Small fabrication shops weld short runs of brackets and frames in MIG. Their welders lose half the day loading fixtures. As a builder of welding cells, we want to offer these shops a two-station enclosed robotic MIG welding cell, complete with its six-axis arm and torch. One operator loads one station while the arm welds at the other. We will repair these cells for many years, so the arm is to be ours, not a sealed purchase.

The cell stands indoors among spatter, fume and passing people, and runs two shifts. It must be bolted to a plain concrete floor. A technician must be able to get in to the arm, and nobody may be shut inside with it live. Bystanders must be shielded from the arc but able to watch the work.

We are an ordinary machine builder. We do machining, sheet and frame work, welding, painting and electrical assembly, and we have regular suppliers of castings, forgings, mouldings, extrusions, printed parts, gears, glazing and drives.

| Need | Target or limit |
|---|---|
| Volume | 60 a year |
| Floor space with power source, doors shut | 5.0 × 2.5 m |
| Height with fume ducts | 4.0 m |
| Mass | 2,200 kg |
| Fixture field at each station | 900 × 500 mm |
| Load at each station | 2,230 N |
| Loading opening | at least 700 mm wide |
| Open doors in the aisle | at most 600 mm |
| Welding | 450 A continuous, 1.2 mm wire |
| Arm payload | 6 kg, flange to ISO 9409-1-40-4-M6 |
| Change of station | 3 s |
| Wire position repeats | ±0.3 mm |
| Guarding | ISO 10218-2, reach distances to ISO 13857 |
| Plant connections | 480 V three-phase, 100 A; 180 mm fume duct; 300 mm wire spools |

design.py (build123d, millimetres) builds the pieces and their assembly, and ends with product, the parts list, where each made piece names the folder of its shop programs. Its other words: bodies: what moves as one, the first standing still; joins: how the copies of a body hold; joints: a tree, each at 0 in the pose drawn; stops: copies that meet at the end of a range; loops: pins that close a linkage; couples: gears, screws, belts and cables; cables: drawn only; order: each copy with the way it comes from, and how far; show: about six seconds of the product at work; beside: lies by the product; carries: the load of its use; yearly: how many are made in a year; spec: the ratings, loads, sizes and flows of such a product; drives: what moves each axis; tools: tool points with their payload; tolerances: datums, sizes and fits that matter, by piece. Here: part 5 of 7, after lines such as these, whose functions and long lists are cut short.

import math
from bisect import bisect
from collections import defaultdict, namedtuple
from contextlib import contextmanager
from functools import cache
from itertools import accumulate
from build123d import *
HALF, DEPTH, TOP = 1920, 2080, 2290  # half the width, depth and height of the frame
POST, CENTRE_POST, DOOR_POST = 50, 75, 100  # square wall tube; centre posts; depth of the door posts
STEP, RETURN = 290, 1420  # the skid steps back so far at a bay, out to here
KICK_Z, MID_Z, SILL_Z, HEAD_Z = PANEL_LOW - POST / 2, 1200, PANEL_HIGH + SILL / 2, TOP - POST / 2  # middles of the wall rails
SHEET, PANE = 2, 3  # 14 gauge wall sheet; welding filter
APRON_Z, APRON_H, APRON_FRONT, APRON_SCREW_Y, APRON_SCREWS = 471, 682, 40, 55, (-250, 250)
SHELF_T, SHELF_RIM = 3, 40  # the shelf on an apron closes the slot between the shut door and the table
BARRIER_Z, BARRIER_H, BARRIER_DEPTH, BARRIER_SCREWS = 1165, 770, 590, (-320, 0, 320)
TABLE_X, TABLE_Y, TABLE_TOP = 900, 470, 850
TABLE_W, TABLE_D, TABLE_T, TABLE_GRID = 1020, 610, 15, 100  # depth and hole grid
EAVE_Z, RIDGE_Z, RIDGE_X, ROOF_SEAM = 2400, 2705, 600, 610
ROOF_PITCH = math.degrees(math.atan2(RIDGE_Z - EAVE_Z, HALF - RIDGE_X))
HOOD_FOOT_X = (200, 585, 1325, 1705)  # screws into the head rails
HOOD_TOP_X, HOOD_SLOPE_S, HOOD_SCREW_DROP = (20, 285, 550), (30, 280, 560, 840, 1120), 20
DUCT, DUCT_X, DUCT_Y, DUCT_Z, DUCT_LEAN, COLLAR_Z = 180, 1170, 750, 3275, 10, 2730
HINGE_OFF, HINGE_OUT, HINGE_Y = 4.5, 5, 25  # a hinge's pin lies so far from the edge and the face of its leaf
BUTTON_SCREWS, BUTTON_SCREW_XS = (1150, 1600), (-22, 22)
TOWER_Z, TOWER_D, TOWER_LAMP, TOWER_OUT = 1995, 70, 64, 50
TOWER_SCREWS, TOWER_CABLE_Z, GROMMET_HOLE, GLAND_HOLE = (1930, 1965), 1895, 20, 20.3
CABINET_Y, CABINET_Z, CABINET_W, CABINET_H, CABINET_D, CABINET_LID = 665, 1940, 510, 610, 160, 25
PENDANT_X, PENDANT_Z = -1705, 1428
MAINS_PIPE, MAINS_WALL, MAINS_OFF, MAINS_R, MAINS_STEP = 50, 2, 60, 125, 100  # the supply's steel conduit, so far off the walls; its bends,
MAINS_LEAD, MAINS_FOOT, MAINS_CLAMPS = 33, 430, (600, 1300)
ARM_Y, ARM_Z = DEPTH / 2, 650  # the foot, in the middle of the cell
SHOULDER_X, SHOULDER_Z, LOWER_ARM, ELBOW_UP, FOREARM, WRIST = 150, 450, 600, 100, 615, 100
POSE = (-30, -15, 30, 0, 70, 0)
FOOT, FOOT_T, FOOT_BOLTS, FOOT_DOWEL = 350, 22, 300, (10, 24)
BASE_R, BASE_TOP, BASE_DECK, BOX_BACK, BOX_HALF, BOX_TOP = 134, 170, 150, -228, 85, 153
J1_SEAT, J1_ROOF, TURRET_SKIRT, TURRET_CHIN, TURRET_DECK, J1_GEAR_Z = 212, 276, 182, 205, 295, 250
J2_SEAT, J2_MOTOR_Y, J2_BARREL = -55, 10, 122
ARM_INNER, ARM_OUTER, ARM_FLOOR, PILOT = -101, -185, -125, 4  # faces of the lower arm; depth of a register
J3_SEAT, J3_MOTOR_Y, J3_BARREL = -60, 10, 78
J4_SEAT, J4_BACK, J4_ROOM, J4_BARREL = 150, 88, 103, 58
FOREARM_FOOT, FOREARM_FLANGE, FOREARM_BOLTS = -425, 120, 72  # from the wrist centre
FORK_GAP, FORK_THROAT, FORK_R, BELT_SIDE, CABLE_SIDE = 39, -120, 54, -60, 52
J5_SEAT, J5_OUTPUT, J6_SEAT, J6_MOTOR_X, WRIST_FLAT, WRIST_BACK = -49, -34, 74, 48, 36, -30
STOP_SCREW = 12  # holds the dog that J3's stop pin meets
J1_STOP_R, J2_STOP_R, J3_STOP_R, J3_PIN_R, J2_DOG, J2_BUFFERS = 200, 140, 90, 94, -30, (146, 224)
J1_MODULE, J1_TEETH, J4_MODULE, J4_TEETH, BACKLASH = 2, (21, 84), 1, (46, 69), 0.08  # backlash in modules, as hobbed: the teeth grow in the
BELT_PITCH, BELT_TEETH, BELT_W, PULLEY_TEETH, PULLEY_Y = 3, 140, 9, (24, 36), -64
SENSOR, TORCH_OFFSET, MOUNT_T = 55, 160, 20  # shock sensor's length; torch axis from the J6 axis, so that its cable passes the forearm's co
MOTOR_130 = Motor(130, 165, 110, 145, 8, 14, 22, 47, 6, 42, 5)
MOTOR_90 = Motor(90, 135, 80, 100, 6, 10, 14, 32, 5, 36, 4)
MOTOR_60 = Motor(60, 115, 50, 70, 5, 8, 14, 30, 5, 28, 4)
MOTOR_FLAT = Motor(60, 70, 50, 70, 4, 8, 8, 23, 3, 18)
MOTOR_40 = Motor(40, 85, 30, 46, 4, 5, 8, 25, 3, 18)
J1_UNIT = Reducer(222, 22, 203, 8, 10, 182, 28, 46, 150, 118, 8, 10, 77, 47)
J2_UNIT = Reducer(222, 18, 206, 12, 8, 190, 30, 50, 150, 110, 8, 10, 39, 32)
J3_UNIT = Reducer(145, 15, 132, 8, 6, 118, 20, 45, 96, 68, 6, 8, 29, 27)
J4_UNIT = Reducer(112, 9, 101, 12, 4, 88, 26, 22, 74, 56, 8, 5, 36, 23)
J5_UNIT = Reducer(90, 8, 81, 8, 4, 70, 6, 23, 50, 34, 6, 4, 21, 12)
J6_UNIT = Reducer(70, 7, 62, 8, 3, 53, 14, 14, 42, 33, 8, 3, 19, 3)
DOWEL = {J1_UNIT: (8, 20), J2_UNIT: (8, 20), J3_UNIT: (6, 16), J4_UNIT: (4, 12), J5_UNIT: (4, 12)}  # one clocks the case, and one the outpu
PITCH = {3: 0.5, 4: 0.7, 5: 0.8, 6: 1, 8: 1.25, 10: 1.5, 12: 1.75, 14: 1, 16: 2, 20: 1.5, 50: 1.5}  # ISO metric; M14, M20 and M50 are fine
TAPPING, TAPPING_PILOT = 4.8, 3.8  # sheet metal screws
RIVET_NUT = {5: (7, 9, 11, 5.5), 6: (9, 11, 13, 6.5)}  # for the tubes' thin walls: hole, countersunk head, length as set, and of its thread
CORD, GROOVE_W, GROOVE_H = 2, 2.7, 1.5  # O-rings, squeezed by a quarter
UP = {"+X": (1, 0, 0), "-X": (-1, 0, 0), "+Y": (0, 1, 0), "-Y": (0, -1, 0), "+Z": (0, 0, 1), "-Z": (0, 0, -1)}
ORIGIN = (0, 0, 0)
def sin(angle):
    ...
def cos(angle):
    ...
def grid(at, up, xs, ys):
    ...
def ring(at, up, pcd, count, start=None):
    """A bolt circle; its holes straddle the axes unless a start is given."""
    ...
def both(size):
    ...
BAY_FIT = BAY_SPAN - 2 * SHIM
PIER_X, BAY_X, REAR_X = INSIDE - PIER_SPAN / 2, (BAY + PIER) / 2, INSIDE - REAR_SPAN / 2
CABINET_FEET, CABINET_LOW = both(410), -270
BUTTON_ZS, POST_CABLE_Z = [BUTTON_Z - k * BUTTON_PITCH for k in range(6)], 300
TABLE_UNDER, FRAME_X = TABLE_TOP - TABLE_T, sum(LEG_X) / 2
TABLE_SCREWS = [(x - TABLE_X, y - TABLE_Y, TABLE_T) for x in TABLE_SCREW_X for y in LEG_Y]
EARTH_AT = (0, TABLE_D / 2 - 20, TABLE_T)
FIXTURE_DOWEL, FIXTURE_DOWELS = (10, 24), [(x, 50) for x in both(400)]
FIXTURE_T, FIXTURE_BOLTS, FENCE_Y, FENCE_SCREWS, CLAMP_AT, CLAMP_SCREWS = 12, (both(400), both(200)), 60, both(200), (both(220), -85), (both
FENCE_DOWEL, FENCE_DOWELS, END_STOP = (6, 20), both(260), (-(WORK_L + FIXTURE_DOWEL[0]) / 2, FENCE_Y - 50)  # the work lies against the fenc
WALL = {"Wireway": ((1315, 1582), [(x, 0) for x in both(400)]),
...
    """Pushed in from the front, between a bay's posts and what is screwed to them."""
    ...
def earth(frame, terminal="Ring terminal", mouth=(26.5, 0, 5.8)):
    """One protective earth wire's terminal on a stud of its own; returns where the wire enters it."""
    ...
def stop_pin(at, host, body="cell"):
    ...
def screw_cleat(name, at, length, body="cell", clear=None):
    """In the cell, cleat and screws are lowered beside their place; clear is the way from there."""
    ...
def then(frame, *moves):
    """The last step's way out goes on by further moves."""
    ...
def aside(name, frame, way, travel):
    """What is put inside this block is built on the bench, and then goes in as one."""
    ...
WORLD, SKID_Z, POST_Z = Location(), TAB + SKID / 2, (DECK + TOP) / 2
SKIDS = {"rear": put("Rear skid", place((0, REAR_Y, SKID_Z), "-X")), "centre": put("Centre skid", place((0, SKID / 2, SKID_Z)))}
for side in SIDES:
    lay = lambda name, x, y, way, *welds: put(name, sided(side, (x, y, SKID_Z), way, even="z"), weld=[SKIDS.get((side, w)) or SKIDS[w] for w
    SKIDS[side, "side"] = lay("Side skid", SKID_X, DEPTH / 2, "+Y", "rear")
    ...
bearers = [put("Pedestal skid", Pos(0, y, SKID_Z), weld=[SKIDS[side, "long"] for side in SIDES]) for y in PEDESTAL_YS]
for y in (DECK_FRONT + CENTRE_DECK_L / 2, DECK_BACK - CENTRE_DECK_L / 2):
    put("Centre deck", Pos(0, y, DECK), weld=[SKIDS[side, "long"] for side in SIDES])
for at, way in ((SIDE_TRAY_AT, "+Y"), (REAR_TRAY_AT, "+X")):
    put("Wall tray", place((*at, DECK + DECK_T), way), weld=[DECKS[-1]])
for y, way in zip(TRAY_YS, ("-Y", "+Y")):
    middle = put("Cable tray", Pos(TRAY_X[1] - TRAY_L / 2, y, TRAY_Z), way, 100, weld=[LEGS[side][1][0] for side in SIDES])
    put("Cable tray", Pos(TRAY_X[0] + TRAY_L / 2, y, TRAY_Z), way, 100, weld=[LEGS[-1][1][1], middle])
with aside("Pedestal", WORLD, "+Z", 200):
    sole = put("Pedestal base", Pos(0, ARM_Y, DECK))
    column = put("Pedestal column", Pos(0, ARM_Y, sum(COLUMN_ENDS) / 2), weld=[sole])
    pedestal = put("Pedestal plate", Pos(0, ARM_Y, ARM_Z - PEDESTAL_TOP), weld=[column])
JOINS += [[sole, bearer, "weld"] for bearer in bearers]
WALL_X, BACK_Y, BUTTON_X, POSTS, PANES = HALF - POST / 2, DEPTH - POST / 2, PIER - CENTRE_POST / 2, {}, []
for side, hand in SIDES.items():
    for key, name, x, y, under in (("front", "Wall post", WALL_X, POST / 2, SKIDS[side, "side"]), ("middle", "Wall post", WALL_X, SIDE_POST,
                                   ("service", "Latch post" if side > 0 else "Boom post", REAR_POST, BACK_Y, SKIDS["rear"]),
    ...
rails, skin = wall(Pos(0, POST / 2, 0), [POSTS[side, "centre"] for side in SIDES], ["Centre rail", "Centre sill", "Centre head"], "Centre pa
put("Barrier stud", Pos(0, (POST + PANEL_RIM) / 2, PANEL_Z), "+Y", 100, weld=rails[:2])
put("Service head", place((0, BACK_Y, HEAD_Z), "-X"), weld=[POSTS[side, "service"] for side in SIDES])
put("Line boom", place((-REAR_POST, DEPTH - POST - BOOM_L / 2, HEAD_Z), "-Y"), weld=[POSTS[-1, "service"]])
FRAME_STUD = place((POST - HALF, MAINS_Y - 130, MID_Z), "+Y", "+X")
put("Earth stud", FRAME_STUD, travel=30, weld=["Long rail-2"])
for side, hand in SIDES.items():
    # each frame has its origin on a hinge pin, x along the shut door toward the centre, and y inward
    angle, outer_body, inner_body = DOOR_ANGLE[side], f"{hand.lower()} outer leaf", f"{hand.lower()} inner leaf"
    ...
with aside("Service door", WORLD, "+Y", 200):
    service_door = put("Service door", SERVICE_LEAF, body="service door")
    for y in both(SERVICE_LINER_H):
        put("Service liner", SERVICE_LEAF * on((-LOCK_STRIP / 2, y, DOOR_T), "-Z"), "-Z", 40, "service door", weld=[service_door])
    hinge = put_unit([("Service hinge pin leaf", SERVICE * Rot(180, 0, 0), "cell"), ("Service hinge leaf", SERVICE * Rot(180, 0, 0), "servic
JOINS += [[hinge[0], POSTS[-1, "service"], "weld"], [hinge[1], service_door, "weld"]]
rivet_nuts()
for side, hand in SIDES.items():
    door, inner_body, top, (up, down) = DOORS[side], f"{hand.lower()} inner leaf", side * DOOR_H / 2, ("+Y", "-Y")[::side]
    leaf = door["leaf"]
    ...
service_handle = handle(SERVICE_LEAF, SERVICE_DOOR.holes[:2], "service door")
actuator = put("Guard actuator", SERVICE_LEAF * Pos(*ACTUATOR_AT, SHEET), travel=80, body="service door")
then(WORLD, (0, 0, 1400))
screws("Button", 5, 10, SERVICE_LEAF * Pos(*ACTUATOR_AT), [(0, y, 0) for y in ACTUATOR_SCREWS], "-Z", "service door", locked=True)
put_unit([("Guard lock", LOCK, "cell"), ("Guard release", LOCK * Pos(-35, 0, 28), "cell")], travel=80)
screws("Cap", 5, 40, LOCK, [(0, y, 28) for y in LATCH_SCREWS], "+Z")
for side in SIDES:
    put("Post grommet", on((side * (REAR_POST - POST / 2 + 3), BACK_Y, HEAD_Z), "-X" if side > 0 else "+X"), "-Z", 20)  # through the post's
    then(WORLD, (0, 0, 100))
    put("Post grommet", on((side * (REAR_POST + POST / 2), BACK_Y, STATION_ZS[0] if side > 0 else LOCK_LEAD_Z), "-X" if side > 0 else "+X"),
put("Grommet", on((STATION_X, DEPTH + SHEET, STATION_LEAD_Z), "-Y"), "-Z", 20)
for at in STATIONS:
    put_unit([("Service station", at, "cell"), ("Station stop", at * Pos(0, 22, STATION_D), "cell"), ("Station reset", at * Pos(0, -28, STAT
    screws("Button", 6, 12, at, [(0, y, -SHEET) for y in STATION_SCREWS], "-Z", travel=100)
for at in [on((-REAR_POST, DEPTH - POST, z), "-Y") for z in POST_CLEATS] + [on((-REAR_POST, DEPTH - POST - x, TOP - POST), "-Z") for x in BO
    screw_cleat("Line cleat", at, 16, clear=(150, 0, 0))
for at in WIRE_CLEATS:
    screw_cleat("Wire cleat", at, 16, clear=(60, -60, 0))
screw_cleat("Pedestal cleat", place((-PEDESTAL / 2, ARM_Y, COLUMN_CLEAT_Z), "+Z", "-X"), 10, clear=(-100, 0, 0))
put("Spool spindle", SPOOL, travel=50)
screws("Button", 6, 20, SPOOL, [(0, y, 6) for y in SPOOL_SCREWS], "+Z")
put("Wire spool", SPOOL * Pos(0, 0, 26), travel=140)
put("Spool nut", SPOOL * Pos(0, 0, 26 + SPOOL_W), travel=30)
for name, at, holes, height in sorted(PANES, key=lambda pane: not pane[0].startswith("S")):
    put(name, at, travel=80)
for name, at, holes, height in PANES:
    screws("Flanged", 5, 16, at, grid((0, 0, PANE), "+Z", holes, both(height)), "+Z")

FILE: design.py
# ---------------------------------------------------------------- tables, fixtures and guards
for side, hand in SIDES.items():
    table, apron = Pos(side * TABLE_X, TABLE_Y, TABLE_UNDER), sided(side, (BAY_X, STEP, APRON_Z), z="-Y", even="y")
    with aside(f"{hand} apron", apron, "+Z", 350):
        skin = put("Apron", apron)
        put("Apron shelf", place((side * BAY_X, (APRON_FRONT + STEP) / 2, APRON_Z + APRON_H / 2 + SHELF_T), "-X", "-Z"), "-Z", 100, weld=[skin])
    screws("Button", 6, 16, apron, [(x, z, SHEET) for x, z, d in APRON.holes], "+Z")
    shims(side, APRON_SCREW_Y, [APRON_Z + z for z in APRON_SCREWS])
    for end, up in ((-1, "+X"), (1, "-X")):
        screws("Button", 6, 20, apron, [(end * (BAY_FIT / 2 - SHEET), z, STEP - APRON_SCREW_Y) for z in APRON_SCREWS], up)
    put(f"{hand} table", table, travel=1600)
    screws("Countersunk", 6, 30, table, [(side * x, y, z) for x, y, z in TABLE_SCREWS], "+Z")
    put("Earth lug", table * Pos(*EARTH_AT), travel=50)
    screws("Cap", 12, 16, table * Pos(*EARTH_AT), [(0, 0, 4)], "+Z")
    plate, top = table * Pos(0, 0, TABLE_T), table * Pos(0, 0, TABLE_T + FIXTURE_T)
    fixture = put("Fixture plate", plate)
    for at in FIXTURE_DOWELS:
        dowel(FIXTURE_DOWEL, top, (*at, 0), "+Z", fixture, sunk=FIXTURE_DOWEL[1])
    dowel(FIXTURE_DOWEL, top, (*END_STOP, 0), "+Z", fixture)
    for x in FENCE_DOWELS:
        dowel(FENCE_DOWEL, top, (x, FENCE_Y, 0), "+Z", fixture)
    screws("Cap", 12, 25, top, grid(ORIGIN, "+Z", *FIXTURE_BOLTS), "+Z")
    put("Fixture fence", top * Pos(0, FENCE_Y, 0))
    screws("Cap", 6, 20, top, [(x, FENCE_Y, FIXTURE_T) for x in FENCE_SCREWS], "+Z")
    put("Workpiece", top * Pos(0, FENCE_Y - 15, 0), rests=[fixture])
    for x in CLAMP_AT[0]:
        put("Toggle clamp", top * Pos(x, CLAMP_AT[1], 0))
        screws("Button", 6, 12, top, grid((x, CLAMP_AT[1], 3), "+Z", *CLAMP_SCREWS), "+Z")
put("Flash barrier", place((-22, POST + BARRIER_DEPTH / 2, BARRIER_Z), "+Y", "+X"), "+X", 100)
screws("Button", 6, 20, WORLD, [(0, POST + FLASH_BARRIER.t, BARRIER_Z + z) for z in BARRIER_SCREWS], "+Y")

# ---------------------------------------------------------------- the arm: one frame a link, on its joint
ARM = Pos(0, ARM_Y, ARM_Z) * Rot(0, 0, -90)
TURRET = ARM * Rot(0, 0, POSE[0])
LOWER = TURRET * Pos(SHOULDER_X, 0, SHOULDER_Z) * Rot(0, POSE[1], 0)
ELBOW = LOWER * Pos(0, 0, LOWER_ARM) * Rot(0, POSE[2], 0)
FORE = ELBOW * Pos(FOREARM, 0, ELBOW_UP) * Rot(POSE[3], 0, 0)
HAND = FORE * Rot(0, POSE[4], 0)
TOOL = HAND * Pos(WRIST, 0, 0) * Rot(POSE[5], 0, 0) * place(ORIGIN, "+Z", "+X")
TORCH = TOOL * Pos(TORCH_OFFSET, 0, SENSOR)
NOZZLE = TORCH * NECK_TIP
CONNECTORS, FEEDER = ARM * on((BOX_BACK, 0, CONNECTOR_Z), "-X"), ELBOW * on((FEEDER_AT[0], J3_MOTOR_Y + FEEDER_PLATE.t + INSULATOR_T, FEEDER_AT[1]), "+Y")
# each motor: its kind, its flange, and the link that carries it
MOTORS = {1: (MOTOR_130, TURRET * place(J1_MOTOR_AT, "-X", "-Z"), "turret"), 2: (MOTOR_130, TURRET * place(J2_MOTOR_AT, "-X", "-Y"), "turret"),
          3: (MOTOR_90, ELBOW * place(J3_MOTOR_AT, "-Z", "-Y"), "elbow"), 4: (MOTOR_60, ELBOW * place(J4_MOTOR_AT, "+Z", "+X"), "elbow"),
          5: (MOTOR_FLAT, FORE * on((J5_MOTOR_X, BELT_SIDE, 0), "-Y"), "forearm"), 6: (MOTOR_40, HAND * on((J6_MOTOR_X, 0, 0), "+X"), "wrist")}
ZONE_SWITCHES, LOOM = [TURRET * at for at in ZONE_FRAMES], TURRET * Pos(*LOOM_AT[:2], TURRET_DECK)
ELBOW_LOOM = ELBOW * on((ELBOW_LOOM_AT[0], J3_MOTOR_Y, ELBOW_LOOM_AT[1]), "-Y")
# each reducer's case, and its output
J1_DRIVE, J4_DRIVE, J5_DRIVE = TURRET * on((0, 0, J1_SEAT), "-Z"), ELBOW * place(J4_AT, "+Z", "+X"), FORE * on((0, J5_SEAT - J5_UNIT.thick, 0), "+Y")
J2_CASE, J3_CASE, J6_CASE = TURRET * on(J2_AT, "-Y"), ELBOW * on(J3_AT, "-Y"), HAND * on((J6_SEAT, 0, 0), "+X")
J1_OUT, J2_OUT, J3_OUT = ARM * on((0, 0, J1_SEAT), "-Z"), LOWER * on((0, J2_SEAT, 0), "-Y"), LOWER * on((0, J3_SEAT, LOWER_ARM), "-Y")
J4_OUT, J5_OUT, J6_OUT = FORE * on((J4_SEAT - FOREARM, 0, 0), "+X"), HAND * on((0, J5_SEAT - J5_UNIT.thick, 0), "+Y"), TOOL * Pos(0, 0, J6_SEAT - WRIST)


def motor(axis, turn=0):
    """A servo motor as it comes; returns its shaft's frame."""
    kind, at, body = MOTORS[axis]
    put_unit([(f"J{axis} motor", at, body), (f"J{axis} rotor", at * Rot(0, 0, turn), f"J{axis} rotor"), (f"J{axis} pulse coder", at, body)])
    return at * Rot(0, 0, turn)


def keyed(name, at, body, shaft, z, d, length):
    """A hub on a keyed shaft, with its set screw."""
    put(name, at, travel=60, body=body)
    screws("Set", d, length, at, [(0, shaft / 2 + length, z)], "+Y", body, locked=True)


def input_on_motor(axis, length):
    kind = MOTORS[axis][0]
    keyed(f"J{axis} input gear", motor(axis), f"J{axis} rotor", kind.shaft, INPUTS[kind][1] + 6, INPUTS[kind][3], length)


def motor_screws(axis, length):
    kind, at, body = MOTORS[axis]
    screws("Cap", kind.screw, length, at, ring((0, 0, -kind.flange), "-Z", kind.pcd, 4), "-Z", body, locked=True)


def case_screws(unit, at, length, body):
    screws("Cap", unit.screw, length, at, ring((0, 0, unit.thick), "+Z", unit.pcd, unit.count), "+Z", body, locked=True)


def output_screws(unit, at, grip, length, body):
    screws("Cap", unit.out_screw, length, at, ring((0, 0, unit.out + grip), "+Z", unit.out_pcd, unit.out_count), "+Z", body, locked=True)


def case_dowel(unit, at, host, body):
    dowel(DOWEL[unit], at, (unit.pcd / 2, 0, 0), "+Z", host, body)


def output_dowel(unit, at, host, body):
    dowel(DOWEL[unit], at, (unit.out_pcd / 2, 0, unit.out), "-Z", host, body)


def dog(at, body):
    put("Stop dog", at, travel=30, body=body)
    screws("Cap", STOP_SCREW, 45, at, [(0, 0, DOG_H)], "+Z", body, locked=True)


def o_ring(spigot, frame, at, up, body):
    """In the step at the mouth of a register."""
    name = f"O-ring {spigot + 1}x{CORD}"
    O_RINGS[name] = spigot + 1
    put(name, frame * on(at, up) * Pos(0, 0, -GROOVE_H / 2), travel=160, body=body)


def grease_ports(frame, ports, ups, body):
    for name, at, up in zip(("Grease nipple", "Grease plug"), ports, ups):
        put(name, frame * on(at, up), travel=30, body=body)


for y in both(FOOT_BOLTS):
    dowel(FOOT_DOWEL, ARM, (0, y, 0), "+Z", pedestal, sunk=14)

with aside("Arm", WORLD, "+Z", 1900):
    base = put("Arm base", ARM)
    dowel(PIPE_DOWEL, ARM, (PIPE_DOWEL_X, 0, BASE_DECK), "-Z", base, sunk=12)  # it finds the pipe's flange before the press fit begins
    output_dowel(J1_UNIT, J1_OUT, base, "cell")
    put("J1 pipe", ARM * Pos(0, 0, BASE_DECK), "-Z", 320, press=[base])
    put("Harness clamp", ARM * place((HARNESS_AT[0], 0, BOX_CEILING), "+Y", "-Z"), travel=180)
    screws("Cap", 6, 25, ARM, [(HARNESS_AT[0], 0, BOX_TOP)], "+Z", locked=True)
    stop_pin(ARM * Pos(*J1_PIN_AT), base)
    o_ring(J1_FACE_RING, ARM, (0, 0, BASE_TOP - PILOT), "+Z", "cell")
    with aside("Connector plate", CONNECTORS, "+Z", 60):
        put("Connector plate", CONNECTORS)
        put("Base socket", CONNECTORS * Pos(*SOCKETS[1], CONNECTOR_PLATE.t), travel=40)
        put("Socket nut", CONNECTORS * on((*SOCKETS[1], 0), "-Z"), travel=40)
        put("Power socket", CONNECTORS * Pos(*SOCKETS[0], CONNECTOR_PLATE.t), travel=40)
        screws("Button", 4, 8, CONNECTORS, grid((*SOCKETS[0], CONNECTOR_PLATE.t + 4), "+Z", *POWER_SCREWS), "+Z")
        put("Battery box", CONNECTORS * Pos(*BATTERY_AT, CONNECTOR_PLATE.t), travel=40)
        screws("Button", 4, 8, CONNECTORS, grid((*BATTERY_AT, CONNECTOR_PLATE.t + 4), "+Z", BATTERY_SCREWS, [0]), "+Z")
    screws("Cap", 5, 12, CONNECTORS, grid((0, 0, CONNECTOR_PLATE.t), "+Z", *CONNECTOR_SCREWS), "+Z")

    # J1: the hollow reducer's carrier stands on the base, and its case turns with the turret
    with aside("Turret", ARM, "+Z", 200):
        turret = put("Turret", TURRET, body="turret")
        put("J1 seal", TURRET * Pos(0, 0, J1_ROOF), "-Z", 130, "turret", press=[turret])
        for spigot_d, at, up in ((J1_UNIT.body, (0, 0, J1_SEAT), "-Z"), (MOTOR_130.spigot, J1_MOTOR_AT, "+Z"), (J2_UNIT.body, J2_AT, "-Y"), (MOTOR_130.spigot, J2_MOTOR_AT, "+Y")):
            o_ring(spigot_d, TURRET, at, up, "turret")
        case_dowel(J1_UNIT, J1_DRIVE, turret, "turret")
        case_dowel(J2_UNIT, J2_CASE, turret, "turret")
        for angle in J2_BUFFERS:
            stop_pin(TURRET * on(about_j2(angle, J2_SEAT), "-Y"), turret, "turret")
        with aside("J1 reducer", TURRET, "-Z", 130):
            put_unit([("J1 reducer case", J1_DRIVE, "turret"), ("J1 reducer output", J1_OUT, "cell"), ("J1 reducer input", J1_DRIVE, "J1 input")])
            put("J1 gear", TURRET * Pos(0, 0, J1_GEAR_Z), travel=30, body="J1 input")
            screws("Cap", 5, 25, TURRET, ring((0, 0, J1_GEAR_Z + GEAR_T), "+Z", GEAR_PCD, 6), "+Z", "J1 input", locked=True)
        case_screws(J1_UNIT, J1_DRIVE, 40, "turret")
        with aside("J1 motor", TURRET, "+Z", 100):
            keyed("J1 pinion", motor(1), "J1 rotor", MOTOR_130.shaft, sum(J1_PINION_Z[:2]) / 2, 5, 6)
        motor_screws(1, 25)
        grease_ports(TURRET, J1_PORTS, ("+Z", "+Z"), "turret")
        for at in ZONE_SWITCHES:
            put("Zone switch", at, travel=30, body="turret")
            screws("Cap", 3, 18, at, [(0, y, 12) for y in ZONE_SCREWS], "+Z", "turret", locked=True)
        put("Loom clamp", LOOM, travel=30, body="turret")
        screws("Cap", 5, 12, LOOM, [(LOOM_SCREW, 0, 3)], "+Z", "turret", locked=True)
        put_unit([("J2 reducer case", J2_CASE, "turret"), ("J2 reducer output", J2_OUT, "lower arm")], travel=100)
        case_screws(J2_UNIT, J2_CASE, 30, "turret")
        with aside("J2 motor", TURRET, "+Y", 150):
            input_on_motor(2, 8)
        motor_screws(2, 25)
        grease_ports(TURRET, J2_PORTS, ("+Y", "+Y"), "turret")
    output_screws(J1_UNIT, J1_OUT, BASE_TOP - PILOT - BASE_DECK, 35, "cell")

    with aside("Lower arm", LOWER, "-Y", 100):
        lower_arm = put("Lower arm", LOWER, body="lower arm")
        for name, z in zip(("Core plug", "Harness sleeve"), ARM_WINDOWS):
            put(name, LOWER * on((0, ARM_INNER - 8, z), "-Y"), "-Z", 30, "lower arm", press=[lower_arm])
        output_dowel(J2_UNIT, J2_OUT, lower_arm, "lower arm")
        output_dowel(J3_UNIT, J3_OUT, lower_arm, "lower arm")
        stop_pin(LOWER * on(J2_DOG_AT, "+Y"), lower_arm, "lower arm")
        dog(LOWER * on(J3_DOG_AT, "+Y"), "lower arm")
    output_screws(J2_UNIT, J2_OUT, ARM_INNER - PILOT - ARM_FLOOR, 40, "lower arm")

    with aside("Elbow", ELBOW, "+Y", 100):
        elbow = put("Elbow housing", ELBOW, body="elbow")
        put("J4 tube", ELBOW * on((J4_BACK, 0, ELBOW_UP), "+X"), "-Z", 120, "elbow", press=[elbow])
        for spigot_d, at, up in ((J3_UNIT.body, J3_AT, "-Y"), (MOTOR_90.spigot, J3_MOTOR_AT, "+Y"), (J4_UNIT.body, J4_AT, "+X"), (MOTOR_60.spigot, J4_MOTOR_AT, "-X")):
            o_ring(spigot_d, ELBOW, at, up, "elbow")
        case_dowel(J3_UNIT, J3_CASE, elbow, "elbow")
        case_dowel(J4_UNIT, J4_DRIVE, elbow, "elbow")
        stop_pin(ELBOW * on(J3_BUFFER_AT, "-Y"), elbow, "elbow")
        put_unit([("J3 reducer case", J3_CASE, "elbow"), ("J3 reducer output", J3_OUT, "lower arm")], travel=60)
        case_screws(J3_UNIT, J3_CASE, 25, "elbow")
        with aside("J3 motor", ELBOW, "+Y", 150):
            input_on_motor(3, 6)
        motor_screws(3, 20)
        grease_ports(ELBOW, J3_PORTS, ("+Y", "+Y"), "elbow")
        with aside("J4 reducer", ELBOW, "+X", 120):
            put_unit([("J4 reducer case", J4_DRIVE, "elbow"), ("J4 reducer output", J4_OUT, "forearm"), ("J4 reducer input", J4_DRIVE, "J4 input")])
            put("J4 gear", J4_DRIVE * Pos(0, 0, J4_INPUT_Z), "-Z", 30, "J4 input")
            screws("Cap", 3, 14, J4_DRIVE, ring((0, 0, J4_INPUT_Z - 10), "-Z", J4_INPUT_PCD, 6), "-Z", "J4 input", locked=True)
        case_screws(J4_UNIT, J4_DRIVE, 16, "elbow")
        with aside("J4 motor", ELBOW, "-X", 60):
            keyed("J4 pinion", motor(4, 180 / J4_TEETH[0]), "J4 rotor", MOTOR_60.shaft, sum(J4_PINION_Z[:2]) / 2, 4, 6)
        motor_screws(4, 16)
        grease_ports(ELBOW, (J4_FILL, J4_DRAIN), ("+X", "-Y"), "elbow")
        # the hub's lip seal runs on the fixed tube, and closes the J4 gear room toward the forearm
        HUB = J4_OUT * Pos(0, 0, J4_UNIT.out)
        with aside("Forearm hub", HUB, "+Z", 40):
            hub = put("Forearm hub", HUB, body="forearm")
            put("J4 seal", HUB * Pos(0, 0, 2), "-Z", 30, "forearm", press=[hub])
            o_ring(J4_FACE_RING, HUB, ORIGIN, "-Z", "forearm")
            output_dowel(J4_UNIT, J4_OUT, hub, "forearm")
        output_screws(J4_UNIT, J4_OUT, HUB_SEAT, 20, "forearm")
    output_screws(J3_UNIT, J3_OUT, ARM_INNER - PILOT - ARM_FLOOR, 35, "lower arm")
    for name, (z, unit, d) in zip(("Shoulder cover", "Elbow cover"), ARM_HUBS):
        at = LOWER * on((0, ARM_OUTER, z), "-Y")
        put(name, at, travel=30, body="lower arm")
        screws("Button", 5, 10, at, ring((0, 0, SHOULDER_COVER.t), "+Z", d + COVER_RIM, 4), "+Z", "lower arm")
    put("Harness grommet", LOWER * on((0, ARM_OUTER - SHOULDER_COVER.t, 0), "+Y"), "-Z", 20, "lower arm")

    # the wrist goes into the fork; then the J5 reducer is pushed in through one cheek, and the stub through the other
    with aside("Forearm", FORE, "+X", 60):
        forearm = put("Forearm", FORE, body="forearm")
        dowel(HUB_DOWEL, FORE, (FOREARM_FOOT, 0, HUB_DOWEL_R), "-X", forearm, "forearm")
        dowel(DOWEL[J5_UNIT], FORE, (J5_UNIT.pcd / 2, J5_SEAT, 0), "-Y", forearm, "forearm")
        wrist = put("Wrist housing", HAND, "+X", 120, "wrist")
        output_dowel(J5_UNIT, J5_OUT, wrist, "wrist")
        put_unit([("J5 reducer case", J5_DRIVE, "forearm"), ("J5 reducer output", J5_OUT, "wrist"), ("J5 reducer input", J5_DRIVE, "J5 input")], "-Z", 50)
        screws("Cap", J5_UNIT.screw, 16, J5_DRIVE, ring(ORIGIN, "-Z", J5_UNIT.pcd, J5_UNIT.count), "-Z", "forearm", locked=True)
        output_screws(J5_UNIT, J5_OUT, STUB_FLOOR - J5_OUTPUT, 16, "wrist")
        stub = put("Wrist stub", HAND * on((0, WRIST_FLAT, 0), "+Y"), travel=50, body="wrist", press=[wrist])
        rings = put_unit([(f"Wrist bearing {name} ring", FORE * on((0, CABLE_SIDE - 10, 0), "+Y"), body) for name, body in (("inner", "wrist"), ("outer", "forearm"))], travel=30)
        JOINS += [[rings[0], stub, "press"], [rings[1], forearm, "press"]]
        with aside("J6 motor", HAND, "-X", 220):
            input_on_motor(6, 4)
        motor_screws(6, 12)
        put_unit([("J6 reducer case", J6_CASE, "wrist"), ("J6 reducer output", J6_OUT, "flange")], travel=40)
        case_screws(J6_UNIT, J6_CASE, 12, "wrist")
        # the flange takes its dowel on the bench, so that no press force goes through the J6 bearing
        with aside("Tool flange", TOOL, "+Z", 30):
            flange = put("Tool flange", TOOL * Pos(0, 0, -FLANGE_T), body="flange")
            put("Flange dowel", TOOL * Pos(FLANGE_PCD / 2, 0, -8), travel=30, body="flange", press=[flange])
        output_screws(J6_UNIT, J6_OUT, FLANGE_SEAT, 14, "flange")
        cap = HAND * on((WRIST_BACK, 0, 0), "-X")
        put("Wrist cap", cap, travel=50, body="wrist")
        screws("Cap", 4, 12, cap, [(0, y, COVER_SEAT) for y in CAP_SCREWS], "+Z", "wrist")
        plate, pulleys = MOTORS[5][1], FORE * on((0, PULLEY_Y, 0), "-Y")
        with aside("J5 motor", FORE, "-Y", 120):
            motor(5)
            put("Motor plate", plate, travel=40, body="forearm")
            screws("Button", MOTOR_FLAT.screw, 10, plate, ring((0, 0, MOTOR_PLATE.t), "+Z", MOTOR_FLAT.pcd, 4), "+Z", "forearm", locked=True)
            keyed("Motor pulley", pulleys * Pos(J5_MOTOR_X, 0, 0), "J5 rotor", MOTOR_FLAT.shaft, PULLEY_L - 3, 3, 4)
        keyed("Reducer pulley", pulleys, "J5 input", J5_SHAFT[0], PULLEY_L - 3, 3, 4)
        # the belt is laid over both pulleys with the motor slid forward, and tightened in the plate's slots
        STEPS[-1].append({"put": [copy("J5 belt", pulleys * Pos(0, 0, PULLEY_FLANGE + PULLEY_W / 2), "forearm")], "in_place": "wound"})
        screws("Button", 4, 10, plate, [(x - J5_MOTOR_X, y, MOTOR_PLATE.t) for x in PLATE_SCREWS[0] for y in PLATE_SCREWS[1]], "+Z", "forearm", locked=True)
    for head in grid((FOREARM_FOOT + FOREARM_SEAT, 0, 0), "+X", both(FOREARM_BOLTS), both(FOREARM_BOLTS)):
        screws("Cap", 8, 30, FORE, [head], "+X", "forearm", locked=True)
        then(FORE, (0, head[1], head[2]))
    for name, y, up in (("Belt cover", BELT_SIDE, "-Y"), ("Cable cover", CABLE_SIDE, "+Y")):
        at = FORE * on((0, y, 0), up)
        put(name, at, travel=40, body="forearm")
        screws("Cap", 4, 12, at, grid((0, 0, COVER_SEAT), "+Z", *COVER_SCREWS), "+Z", "forearm")

    with aside("Feeder", ELBOW, "+Y", 150):
        put("Feeder plate", ELBOW * on((0, J3_MOTOR_Y + FEEDER_PLATE.t, 0), "-Y"), body="elbow")
        put("Feeder insulator", FEEDER * Pos(0, 0, -INSULATOR_T), travel=30, body="elbow")
        put("Wire feeder", FEEDER, travel=150, body="elbow")
        screw_cleat("Line cleat", FEEDER * place((FEEDER_CLEAT[0] - FEEDER_AT[0], FEEDER_AT[1] - FEEDER_CLEAT[1], -INSULATOR_T), "+Y"), 10, "elbow")
        back = FEEDER * on((0, 0, -INSULATOR_T - FEEDER_PLATE.t), "-Z")
        for name, z in (("Insulating bush", 0), ("Feeder washer", BUSH_COLLAR[1])):
            step([copy(name, back * Pos(*at), "elbow") for at in grid((0, 0, z), "+Z", *FEEDER_SCREWS)], back, "+Z", 20)
        screws("Cap", 8, 30, back, grid((0, 0, BUSH_COLLAR[1] + FEEDER_WASHER_T), "+Z", *FEEDER_SCREWS), "+Z", "elbow", locked=True)
        put("Loom clamp", ELBOW_LOOM, travel=30, body="elbow")
        screws("Button", 5, 10, ELBOW_LOOM, [(LOOM_SCREW, 0, 3)], "+Z", "elbow", locked=True)
    screws("Cap", 8, 20, ELBOW * Pos(0, FEEDER_PLATE.t, 0), FEEDER_BOLTS, "+Y", "elbow", locked=True)

    put("Shock sensor", TOOL, travel=30, body="flange")
    screws("Cap", 6, 20, TOOL, ring((0, 0, 10), "+Z", FLANGE_PCD, 4), "+Z", "flange", locked=True)
    with aside("Torch mount", TOOL, "+Z", 30):
        mount = put("Torch mount", TOOL * Pos(0, 0, SENSOR), body="flange")
        dowel(MOUNT_DOWEL, TOOL, (*MOUNT_DOWEL_AT, SENSOR), "-Z", mount, "flange")
    screws("Cap", 5, 30, TOOL, ring((0, 0, SENSOR + MOUNT_T), "+Z", SENSOR_PCD, 4, 0), "+Z", "flange", locked=True)
    put_unit([(name, TORCH, "flange") for name in ("Torch housing", "Torch body", "Neck nut", "Torch neck", "Neck jacket")], travel=90)
    for y, up in ((1, "+Y"), (-1, "-Y")):
        screws("Set", 6, 12, TORCH, [(0, y * (TORCH_SEAT / 2 - KEY_DEPTH + 12), MOUNT_T / 2)], up, "flange", locked=True)
    put("Gas diffuser", NOZZLE, travel=20, body="flange")
    put("Contact tip", NOZZLE * Pos(0, 0, DIFFUSER_L), travel=20, body="flange")
    put_unit([("Nozzle insulator", NOZZLE, "flange"), ("Gas nozzle", NOZZLE, "flange")], travel=60)
for head in grid((0, 0, FOOT_T), "+Z", both(FOOT_BOLTS), both(FOOT_BOLTS)):
    put("Foot washer", ARM * Pos(*head), travel=10)
    then(ARM, (0, 3 * head[1], 0))
    screws("Cap", 16, 45, ARM * Pos(0, 0, 3), [head], "+Z", locked=True)
    then(ARM, (0, 3 * head[1], 0))

# ---------------------------------------------------------------- buttons, light towers and pendant
BUTTONS = {-1: ("Key switch", "Stop button", "Blanking plug", "Selector switch", "Reset bezel", "Start bezel"), 1: ("Blanking plug", "Stop button", "Blanking plug", "Selector switch", "Reset bezel", "Start bezel")}
LEGENDS, LAMPS = {"Key switch": "Key legend", "Stop button": "Stop legend"}, ("Green", "Blue", "Amber", "Red")
for side, hand in SIDES.items():
    plate, bracket = on((side * BUTTON_X, 0, BUTTON_MID), "-Y"), on((side * BUTTON_X, 0, TOWER_Z), "-Z")
    for y, z, up in ((0, TOWER_CABLE_Z, "+Y"), (CENTRE_POST, POST_CABLE_Z, "-Y"), (CENTRE_POST, TOWER_Z, "-Y")):
        put("Post grommet", on((side * BUTTON_X, y, z), up), "-Z", 20)
    with aside(f"{hand} buttons", plate, "+Z", 80):
        put("Button plate", plate)
        for name, z in zip(BUTTONS[side], BUTTON_ZS):
            at = plate * Pos(0, z - BUTTON_MID, BUTTON_PLATE.t)
            if name in LEGENDS:
                put(LEGENDS[name], at, travel=20)
            put_unit([(part, at * Pos(0, 0, name in LEGENDS), "cell") for part in [name] + [name.replace("bezel", "button")] * name.endswith("bezel")], travel=70)
            put("Button nut", plate * on((0, z - BUTTON_MID, 0), "-Z"), travel=60)
    screws("Button", 5, 16, plate, [(x, z - BUTTON_MID, BUTTON_PLATE.t) for z in BUTTON_SCREWS for x in BUTTON_SCREW_XS], "+Z")
    with aside(f"{hand} light tower", WORLD, "-Y", 60):
        tower = Pos(side * BUTTON_X, -TOWER_OUT, TOWER_Z)
        put("Tower bracket", bracket)
        put_unit([("Tower base", tower, "cell"), *((name, tower * Pos(0, 0, TOWER_BASE + k * TOWER_LAMP), "cell") for k, name in enumerate([f"{colour} lamp" for colour in LAMPS] + ["Tower cap"]))], travel=30)
        screws("Button", 5, 12, bracket, [(x, TOWER_OUT, TOWER_BRACKET.t) for x in TOWER_STUDS], "+Z")
    screws("Button", 5, 16, WORLD, [(side * BUTTON_X, -TOWER_BRACKET.t, z) for z in TOWER_SCREWS], "-Y")
PENDANT = on((PENDANT_X, -SHEET, PENDANT_Z), "-Y")
hook = put("Pendant hook", place((PENDANT_X, -SHEET - 18, HOOK_Z), "-X"), "+Y", 40)
screws("Tapping", TAPPING, 9.5, WORLD, [(PENDANT_X + x, -SHEET - PENDANT_HOOK.t, HOOK_Z + 26) for x in HOOK_SCREWS], "-Y")
pendant = [copy(name, PENDANT * Pos(*at)) for name, at in (("Teach pendant", ORIGIN), ("Pendant keypad", (0, 0, PENDANT_T - 2)), ("Pendant screen", (0, 0, PENDANT_T - 4)), ("Pendant stop", (78, 30, PENDANT_T)))]
STEPS[-1].append({"put": pendant, "path": [[0, 0, 14], [0, -100, 0]]})
JOINS.append([pendant[0], hook, "rests"])

# ---------------------------------------------------------------- the left wall
def on_wall(y, z):
    return place((-HALF - SHEET, y, z), "-Y", "-X")


HANDLE_PIVOT = (SWITCH_W / 2 + 14, -20, 95)
FRONTS = {"Operator box": [("Operator panel", (0, 0, OPERATOR_D)), ("Operator stop", (48, 62, OPERATOR_D + 8)), ("Operator breaker", (0, 0, OPERATOR_D + 8))],
          "Robot disconnect": [("Robot disconnect handle", HANDLE_PIVOT)], "Welder disconnect": [("Welder disconnect handle", HANDLE_PIVOT)]}
for name, (middle, holes) in WALL.items():
    put_unit([(part, on_wall(*middle) * Pos(*at), "cell") for part, at in [(name, ORIGIN), *FRONTS.get(name, ())]], travel=250)
    screws("Button", 6, 12, on_wall(*middle), [(x, y, -SHEET) for x, y in holes], "-Z", travel=200)
put("Cable gland", on((-HALF, MAINS_Y - EARTH_OFF, MAINS_Z), "+X"), travel=200)

MAINS, MAINS_END = Pos(*MAINS_START), on((MAINS_X, DEPTH + SHEET + MAINS_OFF, MAINS_FOOT), "-Z")
MAINS_TOP = MAINS * on((0, -MAINS_SHOULDER, 0), "+Y")
put("Conduit connector", MAINS_TOP, travel=60)
with aside("Mains conduit", WORLD, "+Y", 100):
    conduit = put("Mains conduit", MAINS)
    for z in MAINS_CLAMPS[::-1]:
        put("Conduit clamp", on((MAINS_X, DEPTH + SHEET, z), "+Y"), "+Y", z - MAINS_FOOT + 20, clamp=[conduit])
    put("Conduit coupler", MAINS_END, travel=50)
    screws("Set", 6, 12, MAINS_END, [(-MAINS_PIPE / 2 - 12, 0, -MAINS_GRIP / 2)], "-X", locked=True)
    put("Mains gland", MAINS_END * Pos(0, 0, 4 + GLAND_THREAD), travel=30)
screws("Set", 6, 12, MAINS, [(-MAINS_PIPE / 2 - 12, MAINS_GRIP / 2, 0)], "-X", locked=True)
screws("Button", 6, 16, WORLD, [(MAINS_X, DEPTH, z) for z in MAINS_CLAMPS], "-Y", travel=100)
put("Cable channel", on_wall(*CHANNEL_AT), travel=100)
screws("Tapping", TAPPING, 9.5, on_wall(*CHANNEL_AT), [(0, y, SHEET) for y in CHANNEL_SCREWS], "+Z")
put("Grommet", on_wall(CHANNEL_AT[0], CONDUIT_Z) * on((-CHANNEL_W / 2, 0, CONDUIT_OUT), "+X"), "-Z", 20)
FRAME_EARTH = earth(FRAME_STUD, "Frame terminal", (33, 0, 7))

BOX = on_wall(CABINET_Y, CABINET_Z)
PLATE = BOX * Pos(0, BACKPLATE_Y, SHEET + STANDOFF_H)
FACE, LID = PLATE * Pos(0, 0, BACKPLATE.t), BOX * on((0, 0, CABINET_D + GASKET_T + CABINET_LID), "-Z")
DEVICES = ({"Circuit breaker": [-145], "Power supply": [-90], "Safety controller": [-25], "Safety input module": [9], "Safety relay": [32], "Contactor": [80, 130]},
           {"Io module": [-105], "Motion monitor": [50], "Fuse row": [132]}, {"Terminal row": [0]})  # along each rail
CABINET_STUD, DOOR_STUD = (60, -272, SHEET), place((-190, 60, SHEET), "+Y")
with aside("Cabinet", BOX, "+Z", 100):
    cabinet = put("Cabinet", BOX)
    for x in CABINET_FEET:
        put("Cabinet foot", BOX * Pos(x, HEAD_Z - CABINET_Z, -SHEET), "-Z", 20, weld=[cabinet])
    for x, y, d in BACKPLATE.holes:
        put("Backplate standoff", PLATE * Pos(x, y, -STANDOFF_H), travel=180, weld=[cabinet])
    put("Cabinet hasp", BOX * place((CABINET_W / 2, 110, CABINET_D - 13), "+Z", "+X"), travel=30, weld=[cabinet])
    put("Earth stud", BOX * Pos(*CABINET_STUD), travel=30, weld=[cabinet])
    put("Cabinet flange", BOX * Pos(0, 0, CABINET_D - SHEET), travel=20, weld=[cabinet])
    CABINET_EARTH = earth(BOX * Pos(*CABINET_STUD))
    step([copy("Cable gland", BOX * on((x, -CABINET_H / 2, 40), "-Y")) for x in GLAND_XS], BOX, "-Y", 20)
    step([copy("Lock nut", BOX * on((x, SHEET - CABINET_H / 2, 40), "+Y")) for x in GLAND_XS], BOX, "+Y", 10)
    with aside("Backplate", BOX, "+Z", 180):
        put("Backplate", PLATE)
        for y, devices in zip(RAIL_YS, DEVICES):
            din_rail = put("Din rail", FACE * Pos(0, y, 0), travel=20)
            screws("Button", 4, 6, FACE, [(x, y, 1) for x in RAIL_SCREWS], "+Z")
            for name, xs in devices.items():
                for x in xs:
                    put(name, FACE * Pos(x, y, 0), "+X", RAIL_L, clamp=[din_rail])
        holes = grid((0, BOARD_Y, 0), "+Z", *BOARD_HOLES)
        step([copy("Board spacer", FACE * Pos(*at)) for at in holes], FACE, "+Z", 20)
        put("Interface board", FACE * Pos(0, BOARD_Y, 8), travel=40)
        screws("Cap", 3, 16, FACE * Pos(0, 0, 8 + BOARD_T), holes, "+Z")
    screws("Button", 6, 12, FACE, [(x, y, 0) for x, y, d in BACKPLATE.holes], "+Z")
screws("Button", 6, 16, BOX, [(x, HEAD_Z - CABINET_Z, 0) for x in CABINET_FEET], "+Z")
screws("Button", 6, 12, BOX, [(x, CABINET_LOW, SHEET) for x in CABINET_FEET], "+Z")
step([copy("Nut M6", BOX * on((x, CABINET_LOW, -SHEET), "-Z")) for x in CABINET_FEET], BOX, "-Z", 200)
with aside("Cabinet door", LID, "-Z", 60):
    lid, pin = put("Cabinet door", LID), (-CABINET_W / 2 - HINGE_OFF, 0, CABINET_D + GASKET_T / 2)
    put("Earth stud", LID * DOOR_STUD, travel=30, weld=[lid])
    seal_face = put("Cabinet flange", LID * Pos(0, 0, CABINET_LID - SHEET), travel=20, weld=[lid])
    DOOR_EARTH = earth(LID * DOOR_STUD)
    put("Cabinet gasket", BOX * Pos(0, 0, CABINET_D), "-Z", 20, glue=[seal_face])
put_unit([("Cabinet hinge pin leaf", BOX * place(pin, "+Z", "+Y"), "cell"), ("Cabinet hinge leaf", BOX * place(pin, "-Z", "+Y"), "cell")], "-Y", 30)
screws("Tapping", TAPPING, 13, BOX, grid((-CABINET_W / 2 - SHEET, 0, pin[2]), "-X", HINGE_SCREWS, both(2 * HINGE_SCREW_OUT)), "-X")
for y in LATCH_YS:
    at = BOX * place((CABINET_W / 2, y, CABINET_D - 18), "+Z", "+X")
    put("Cabinet clamp", at, travel=30)
    screws("Tapping", TAPPING, 13, at, [(x, 0, 3) for x in (0, LATCH_SPAN)], "+Z")

# ---------------------------------------------------------------- hood and ducts
GABLES = (place((0, 0, TOP), "-X", "+Y"), place((0, DEPTH, TOP), "+X", "-Y"))
for at in GABLES:
    for name, hand in (("Left gable", 1), ("Right gable", -1)):
        put(name, at, "+Y", 100)
        screws("Button", 5, 16, at, [(hand * x, SHEET, POST / 2) for x in HOOD_FOOT_X], "+Y")
for side, hand in SIDES.items():
    slope = lambda y: Plane((side * HALF, y, EAVE_Z - ROOF_DROP), (-side * cos(ROOF_PITCH), 0, sin(ROOF_PITCH)), (-side * sin(ROOF_PITCH), 0, -cos(ROOF_PITCH))).location
    collar = Pos(side * DUCT_X, DUCT_Y, DUCT_ROOF_Z) * Rot(0, 0, 90 - 90 * side)
    with aside(f"{hand} slope", WORLD, "+Z", 500):
        put("Front roof", slope((SHEET + ROOF_SEAM) / 2))
        put(f"{hand} roof", slope((ROOF_SEAM + DEPTH - SHEET) / 2), "-Z")
        screws("Tapping", TAPPING, 13, slope(ROOF_SEAM + SHEET), [(s, 0, HOOD_SCREW_DROP - SHEET) for s in ROOF_SCREWS[1::3]], "+Y" if side > 0 else "-Y")
        put("Duct collar", collar, travel=50)
        screws("Tapping", TAPPING, 13, collar * ROOF_SLOPE.location, grid((0, 0, 1.5), "+Z", COLLAR_SCREWS, COLLAR_SCREWS), "+Z")
stay = PLACES["Left roof"][0] * on((0, (DEPTH - SHEET + ROOF_SEAM) / 2 - STAY_Y, 0), "+Y")
put("Roof plate", stay, "+Y", 50)
screws("Tapping", TAPPING, 13, stay, [(s, SHEET, 22) for s in STAY_SCREWS], "+Y")
with aside("Ridge", WORLD, "+Z", 100):
    ridge = put("Ridge sheet", on((0, DEPTH / 2, RIDGE_Z), "-Z"))
    for side in SIDES:
        put("Ridge rib", sided(side, (RIB_X, DEPTH / 2, RIDGE_Z), "-Y"), weld=[ridge])
for at in GABLES:
    screws("Tapping", TAPPING, 13, at, [(hand * x, y, 0) for hand in SIDES for x, y in GABLE_SCREWS], "-Z")
for side, up in ((-1, "+X"), (1, "-X")):
    screws("Tapping", TAPPING, 13, WORLD, [(side * (RIDGE_X - SHEET), y, RIDGE_Z - RAFTER_DROP) for y in RAFTER_SCREWS], up)
    then(WORLD, (0, 0, -800), (0, -2400, 0))
# each duct's crimped end is pushed into the next, and the lap is screwed and taped on site
with aside("Ducts", WORLD, "+Z", 100):
    run = put("Duct run", on((BRANCH_X, DUCT_Y, DUCT_Z), "+X"))
    for (side, hand), way, collar in zip(SIDES.items(), ("-X", "+X"), ("Duct collar-1", "Duct collar-2")):
        put(f"{hand} riser", Pos(side * DUCT_X, DUCT_Y, COLLAR_Z), way, 80, crimp=[run, collar])

SOURCE = Pos(-HALF - 120 - SOURCE_W / 2, 220, 0)
BESIDE = put_unit([("Power source", SOURCE, "cell"), ("Power source front", SOURCE, "cell")], "-X", 100)
PLUG = on((MAINS_X + 260, DEPTH + 130, PLUG_D / 2), "+X")
put("Mains plug", PLUG, "+Y")
GAS_INLET = on((-2250, 1390, 11), "-X")
put("Gas coupling", GAS_INLET)

# ================================================================ pieces
def made(material, finish, *names, **words):
    return {name: {"folder": name.lower().replace(" ", "_"), "material": material, "finish": finish, **words} for name in names}


def thread(d, start, end, male=False, pitch=None):
    return {"male": male, "d": d, "pitch": pitch or PITCH[d], "from": list(start), "to": list(end)}


def threads(cuts):
    return [thread(cut.size, at, Vector(at) - Vector(UP[cut.up]) * cut.depth) for cut in cuts for at in cut.at]


def bought(what, material, *parts):
    """A bought unit and its parts: (name, finish, grams) or (name, finish, grams, threads)."""
    return {name: {"bought": what, "material": material, "finish": finish, "grams": grams, **({"threads": rest[0]} if rest else {})} for name, finish, grams, *rest in parts}


def servo(axis, what, grams):
    """Every shaft but J5's stands in a grease room."""
    kind, seal = MOTORS[axis][0], "shaft seal and " * (axis != 5)
    return bought(f"AC servo motor {what}, with {seal}two-channel absolute safety encoder (J{axis})", "steel", (f"J{axis} motor", "black paint", round(0.7 * grams), *[threads(corner_threads(kind))] * (kind is MOTOR_FLAT)),
                  (f"J{axis} rotor", "steel", round(0.25 * grams)), (f"J{axis} pulse coder", "#c8201e plastic", round(0.05 * grams)))


def reducer(axis, unit, what, grams, input_grams, input_threads=()):
    input_name, grams = "input gear" if axis in (2, 3, 6) else "reducer input", grams - input_grams
    return bought(what, "steel", (f"J{axis} reducer case", "blackened steel", round(0.5 * grams)), (f"J{axis} reducer output", "steel", round(0.5 * grams), threads(output_threads(unit))),
                  (f"J{axis} {input_name}", "steel", input_grams, *[threads(input_threads)] * bool(input_threads)))


S235, DC01, A356 = "mild steel S235", "steel DC01", "aluminium A356"
BLACK, HOOD, RED, GREY, YELLOW = "#2a2c30 paint", "#3b3d42 paint", "#e6182c paint", "#868b90 paint", "#f0c010 paint"
STANDARD = {"Cap": "ISO4762 M", "Button": "ISO7380 M", "Countersunk": "ISO10642 M", "Set": "ISO4026 M", "Tapping": "TAPPING "}
BUTTON_THREAD = [thread(22, ORIGIN, (0, 0, -14), True, 1.5)]
ROBOT_TORCH = "air-cooled robot MIG torch, 500 A at 100 %, with an exchangeable jacketed neck of 45 degrees"
TORCH_NOZZLE = "screw-on gas nozzle 16 for the 500 A torch, with a glass-mica insulator for 500 C"
PIECES = {
    **made(S235, BLACK, "Side skid", "Rear skid", "Pier skid", "Return skid", "Bay skid", "Centre skid", "Long skid", "Table skid", "Pedestal skid", "Pier rail",
           "Pier sill", "Pier head", "Centre rail", "Centre sill", "Centre head", "Long rail", "Long sill", "Long head", "Cabinet head", "Short rail",
           "Short sill", "Short head", "Rear rail", "Rear sill", "Rear head", "Service head", "Transom sill", "Transom head", "Transom stile",
           "Wall post", "Window jamb", "Barrier stud", "Latch post", "Boom post", "Line boom", "Left centre post", "Right centre post", "Left door post",
           "Right door post", "Front leg", "Rear leg", "Table beam", "Table tie", "Table stay", "Pedestal column"),
    **made(S235, BLACK, "Anchor tab", "Skid pad", "Bay deck", "Side deck", "Centre deck", "Pedestal base", "Pedestal plate", "Door track", "Door stop", "Door strike", "Follower pad", "Apron shelf", "Flash barrier", "Feeder plate", "Button plate", "Tower bracket"),
    **made(DC01, BLACK, "Apron", "Outer door leaf", "Left inner leaf", "Right inner leaf", "Service door", "Outer liner", "Inner liner", "Service liner", "Cable tray", "Wall tray", "Cable channel", "Pendant hook", "Roof plate"),
    **made(DC01, RED, "Pier panel", "Pendant panel", "Centre panel", "Side panel", "Control panel", "Short panel", "Rear panel", "Station panel", inside="#17181a paint"),
    **made(DC01, HOOD, "Left gable", "Right gable", "Front roof", "Left roof", "Right roof", "Ridge sheet"),
    **made(S235, HOOD, "Ridge rib"),
    **made(DC01, GREY, "Cabinet", "Cabinet door", "Cabinet foot", "Cabinet flange"),
    **made(S235, GREY, "Mains conduit"),
    **made("PC", "#2c323c translucent plastic", "Pier window", "Centre window", "Transom window"),  # the darker shade, where the operator stands
    **made("PC", "#20262e clear", "Side window", "Short window", "Rear window"),
    **made(S235, "steel", "Left table", "Right table", "Fixture plate", "Fixture fence"),
    **made(S235, "zinc steel", "Backplate", "Connector plate", "Motor plate"),
    **made(A356, "#44464a paint", "Arm base"),
    **made(A356, YELLOW, "Turret", "Lower arm", "Elbow housing", "Forearm"),
    **made("aluminium 6061-T6", YELLOW, "Wrist housing", "Forearm hub"),
    **made("aluminium 5052-H32", YELLOW, "Shoulder cover", "Elbow cover"),
    **made("PA12", YELLOW, "Belt cover", "Cable cover", "Wrist cap"),
    **made("alloy steel 42CrMo4", "steel", "J1 gear", "J1 pinion", "J4 gear", "J4 pinion"),
    **made("steel C45", "blackened steel", "J1 pipe", "J4 tube", "Stop dog", "Wrist stub", "Tool flange"),
    **made("aluminium 6061-T6", "aluminium", "Torch mount"),
    **made("alloy steel 42CrMo4", "steel", "Stop pin"),
    **made("steel C45", "zinc steel", "Door pin", threads=[thread(6, (0, 0, -DOOR_PIN_STUD), (0, 0, -4), True)]),
    **made("phenolic laminate", "#7a4a28 plastic", "Feeder insulator"),
    **made("FR4", "green plastic", "Interface board"),
    **{name: {"bought": f"{STANDARD[kind]}{d}x{length}", "finish": "blackened steel"} for name, (kind, d, length) in SCREWS.items() if kind in STANDARD},
    **bought("button head screw with flange ISO 7380-2 M5x16", "steel", ("Flanged screw M5x16", "blackened steel", 3.4, [thread(5, ORIGIN, (0, 0, -16), True)])),
    **{name: piece for d, (hole, head, length, threaded) in RIVET_NUT.items() for name, piece in bought(
        f"blind rivet nut M{d}, countersunk head, sheet 1.5-4, steel", "steel", (f"Rivet nut M{d}", "zinc steel", d - 3.2, [thread(d, (0, 0, threaded - length), (0, 0, -length))])).items()},
    **{name: {"bought": f"ORING {bore}x{CORD}", "material": "rubber NBR"} for name, bore in O_RINGS.items()},
    "Nut M6": {"bought": "ISO4032 M6"},
    "Flange dowel": {"bought": "ISO2338 6x16"},
    **{name: {"bought": f"ISO2338 {d}x{length}"} for name, (d, length) in DOWELS.items()},
    "Foot washer": {"bought": "ISO7089 M16"},
    "Feeder washer": {"bought": "ISO7089 M8"},
    "Follower washer": {"bought": "ISO7089 M6"},
    **bought("insulating shoulder bush for M8, 11.5 x 10, collar 22 x 4", "phenolic laminate", ("Insulating bush", "#7a4a28 plastic", 2.3)),
    **servo(1, "1.4 kW, 4.5 N m, 5000 rpm, brake 8 N m", 8500),
    **servo(2, "1.4 kW, 4.5 N m, 5000 rpm, brake 8 N m", 8500),
    **servo(3, "0.75 kW, 2 N m, 5000 rpm, brake 2.5 N m", 4300),
    **servo(4, "400 W, 1.27 N m, 6000 rpm, brake 1.3 N m", 1800),
    **servo(5, "150 W, 0.48 N m, 6000 rpm, brake 0.6 N m", 950),
    **servo(6, "100 W, 0.32 N m, 6000 rpm, brake 0.35 N m", 600),
    **reducer(1, J1_UNIT, "hollow cycloidal reducer RV-50C, 32.54:1, 490 N m, with main bearings and seals", 14600, 1000, J1_INPUT_THREADS),
    **reducer(2, J2_UNIT, "cycloidal reducer RV-80E, 153:1, 784 N m, with main bearings, seals and input gear", 13100, 600, input_threads(MOTOR_130)),
    **reducer(3, J3_UNIT, "cycloidal reducer RV-20E, 121:1, 167 N m, with main bearings, seals and input gear", 4700, 290, input_threads(MOTOR_90)),
    **reducer(4, J4_UNIT, "hollow strain wave reducer size 25, 50:1, 39 N m, sealed, with crossed roller bearing", 2000, 160, J4_INPUT_THREADS),
    **reducer(5, J5_UNIT, "strain wave reducer size 20, 50:1, 25 N m, sealed, with crossed roller bearing and input shaft", 950, 58),
    **reducer(6, J6_UNIT, "strain wave reducer size 17, 50:1, 16 N m, sealed, with crossed roller bearing", 480, 42, input_threads(MOTOR_40)),
    **bought(f"toothed belt HTD {BELT_TEETH * BELT_PITCH}-3M-{BELT_W}, 3 mm pitch", "rubber", ("J5 belt", "black rubber", 10)),
    **bought("toothed pulley HTD 3M, 24 teeth, keyed bore 8", "aluminium", ("Motor pulley", "aluminium", 15, threads(pulley_threads((MOTOR_FLAT.shaft, MOTOR_FLAT.key))))),
    **bought("toothed pulley HTD 3M, 36 teeth, keyed bore 10", "aluminium", ("Reducer pulley", "aluminium", 32, threads(pulley_threads(J5_SHAFT)))),
    **bought("ball bearing 6808-2RS, 40 x 52 x 7", "steel", ("Wrist bearing inner ring", "steel", 14), ("Wrist bearing outer ring", "steel", 19)),
    **bought("shaft seal DIN 3760 A 60x75x8", "rubber NBR", ("J1 seal", "black rubber", 22)),
    **bought("shaft seal DIN 3760 A 26x37x7", "rubber NBR", ("J4 seal", "black rubber", 8)),
    **bought("grease nipple DIN 71412 A M6", "steel", ("Grease nipple", "zinc steel", 3, [thread(6, ORIGIN, (0, 0, -5.5), True)])),
    **bought("polyurethane spring tube 36 x 22 x 34, 90 Shore A", "polyurethane", ("Stop sleeve", "black rubber", 26)),
    **bought("screw plug M6 with a bonded seal", "steel", ("Grease plug", "zinc steel", 3, [thread(6, ORIGIN, (0, 0, -6), True)])),
    **bought("hex lock nut M20x1.5, 24 across flats, 3 high", "brass", ("Lock nut", "chrome", 5, [thread(20, ORIGIN, (0, 0, 3))])),
    **bought("brass cable gland M20 x 1.5, cable 7 to 13 mm, IP68", "brass", ("Cable gland", "chrome", 47, [thread(20, ORIGIN, (0, 0, -7), True)])),
    **bought("brass cable gland M50 x 1.5, cable 27 to 35 mm, IP68", "brass", ("Mains gland", "chrome", 330, [thread(MAINS_GLAND, ORIGIN, (0, 0, -10), True)])),
    **bought("set-screw connector for steel conduit 50, male M50 x 1.5", "steel", ("Conduit connector", "zinc steel", 300, [thread(MAINS_GLAND, ORIGIN, (0, 0, -GLAND_THREAD), True), *threads(CONNECTOR_THREADS)])),
    **bought("set-screw coupler for steel conduit 50, female M50 x 1.5", "steel", ("Conduit coupler", "zinc steel", 240, [thread(MAINS_GLAND, (0, 0, 4 + GLAND_THREAD), (0, 0, 4)), *threads(COUPLER_THREADS)])),
    **bought("pipe clamp 50 on a stand-off stem M6", "steel", ("Conduit clamp", "zinc steel", 160, threads(HANGER_THREADS))),
    **bought("cushioned cable clamp 34 on a foot", "PA6", ("Line cleat", "black plastic", 20)),
    **bought("cushioned cable clamp 12 on a foot", "PA6", ("Wire cleat", "black plastic", 12)),
    **bought("cushioned cable clamp 40 on a foot", "PA6", ("Pedestal cleat", "black plastic", 24)),
    **bought("weld-on earth stud M6 with a collar 16 x 3, copper plated", S235, ("Earth stud", "copper", 7, [thread(6, (0, 0, 3), (0, 0, 14), True)])),
    **bought("serrated lock washer DIN 6798 A 6.4", "steel", ("Lock washer", "zinc steel", 0.4)),
    **bought("insulated ring lug M6 for 6 mm2 wire", "copper", ("Ring terminal", "yellow plastic", 2)),
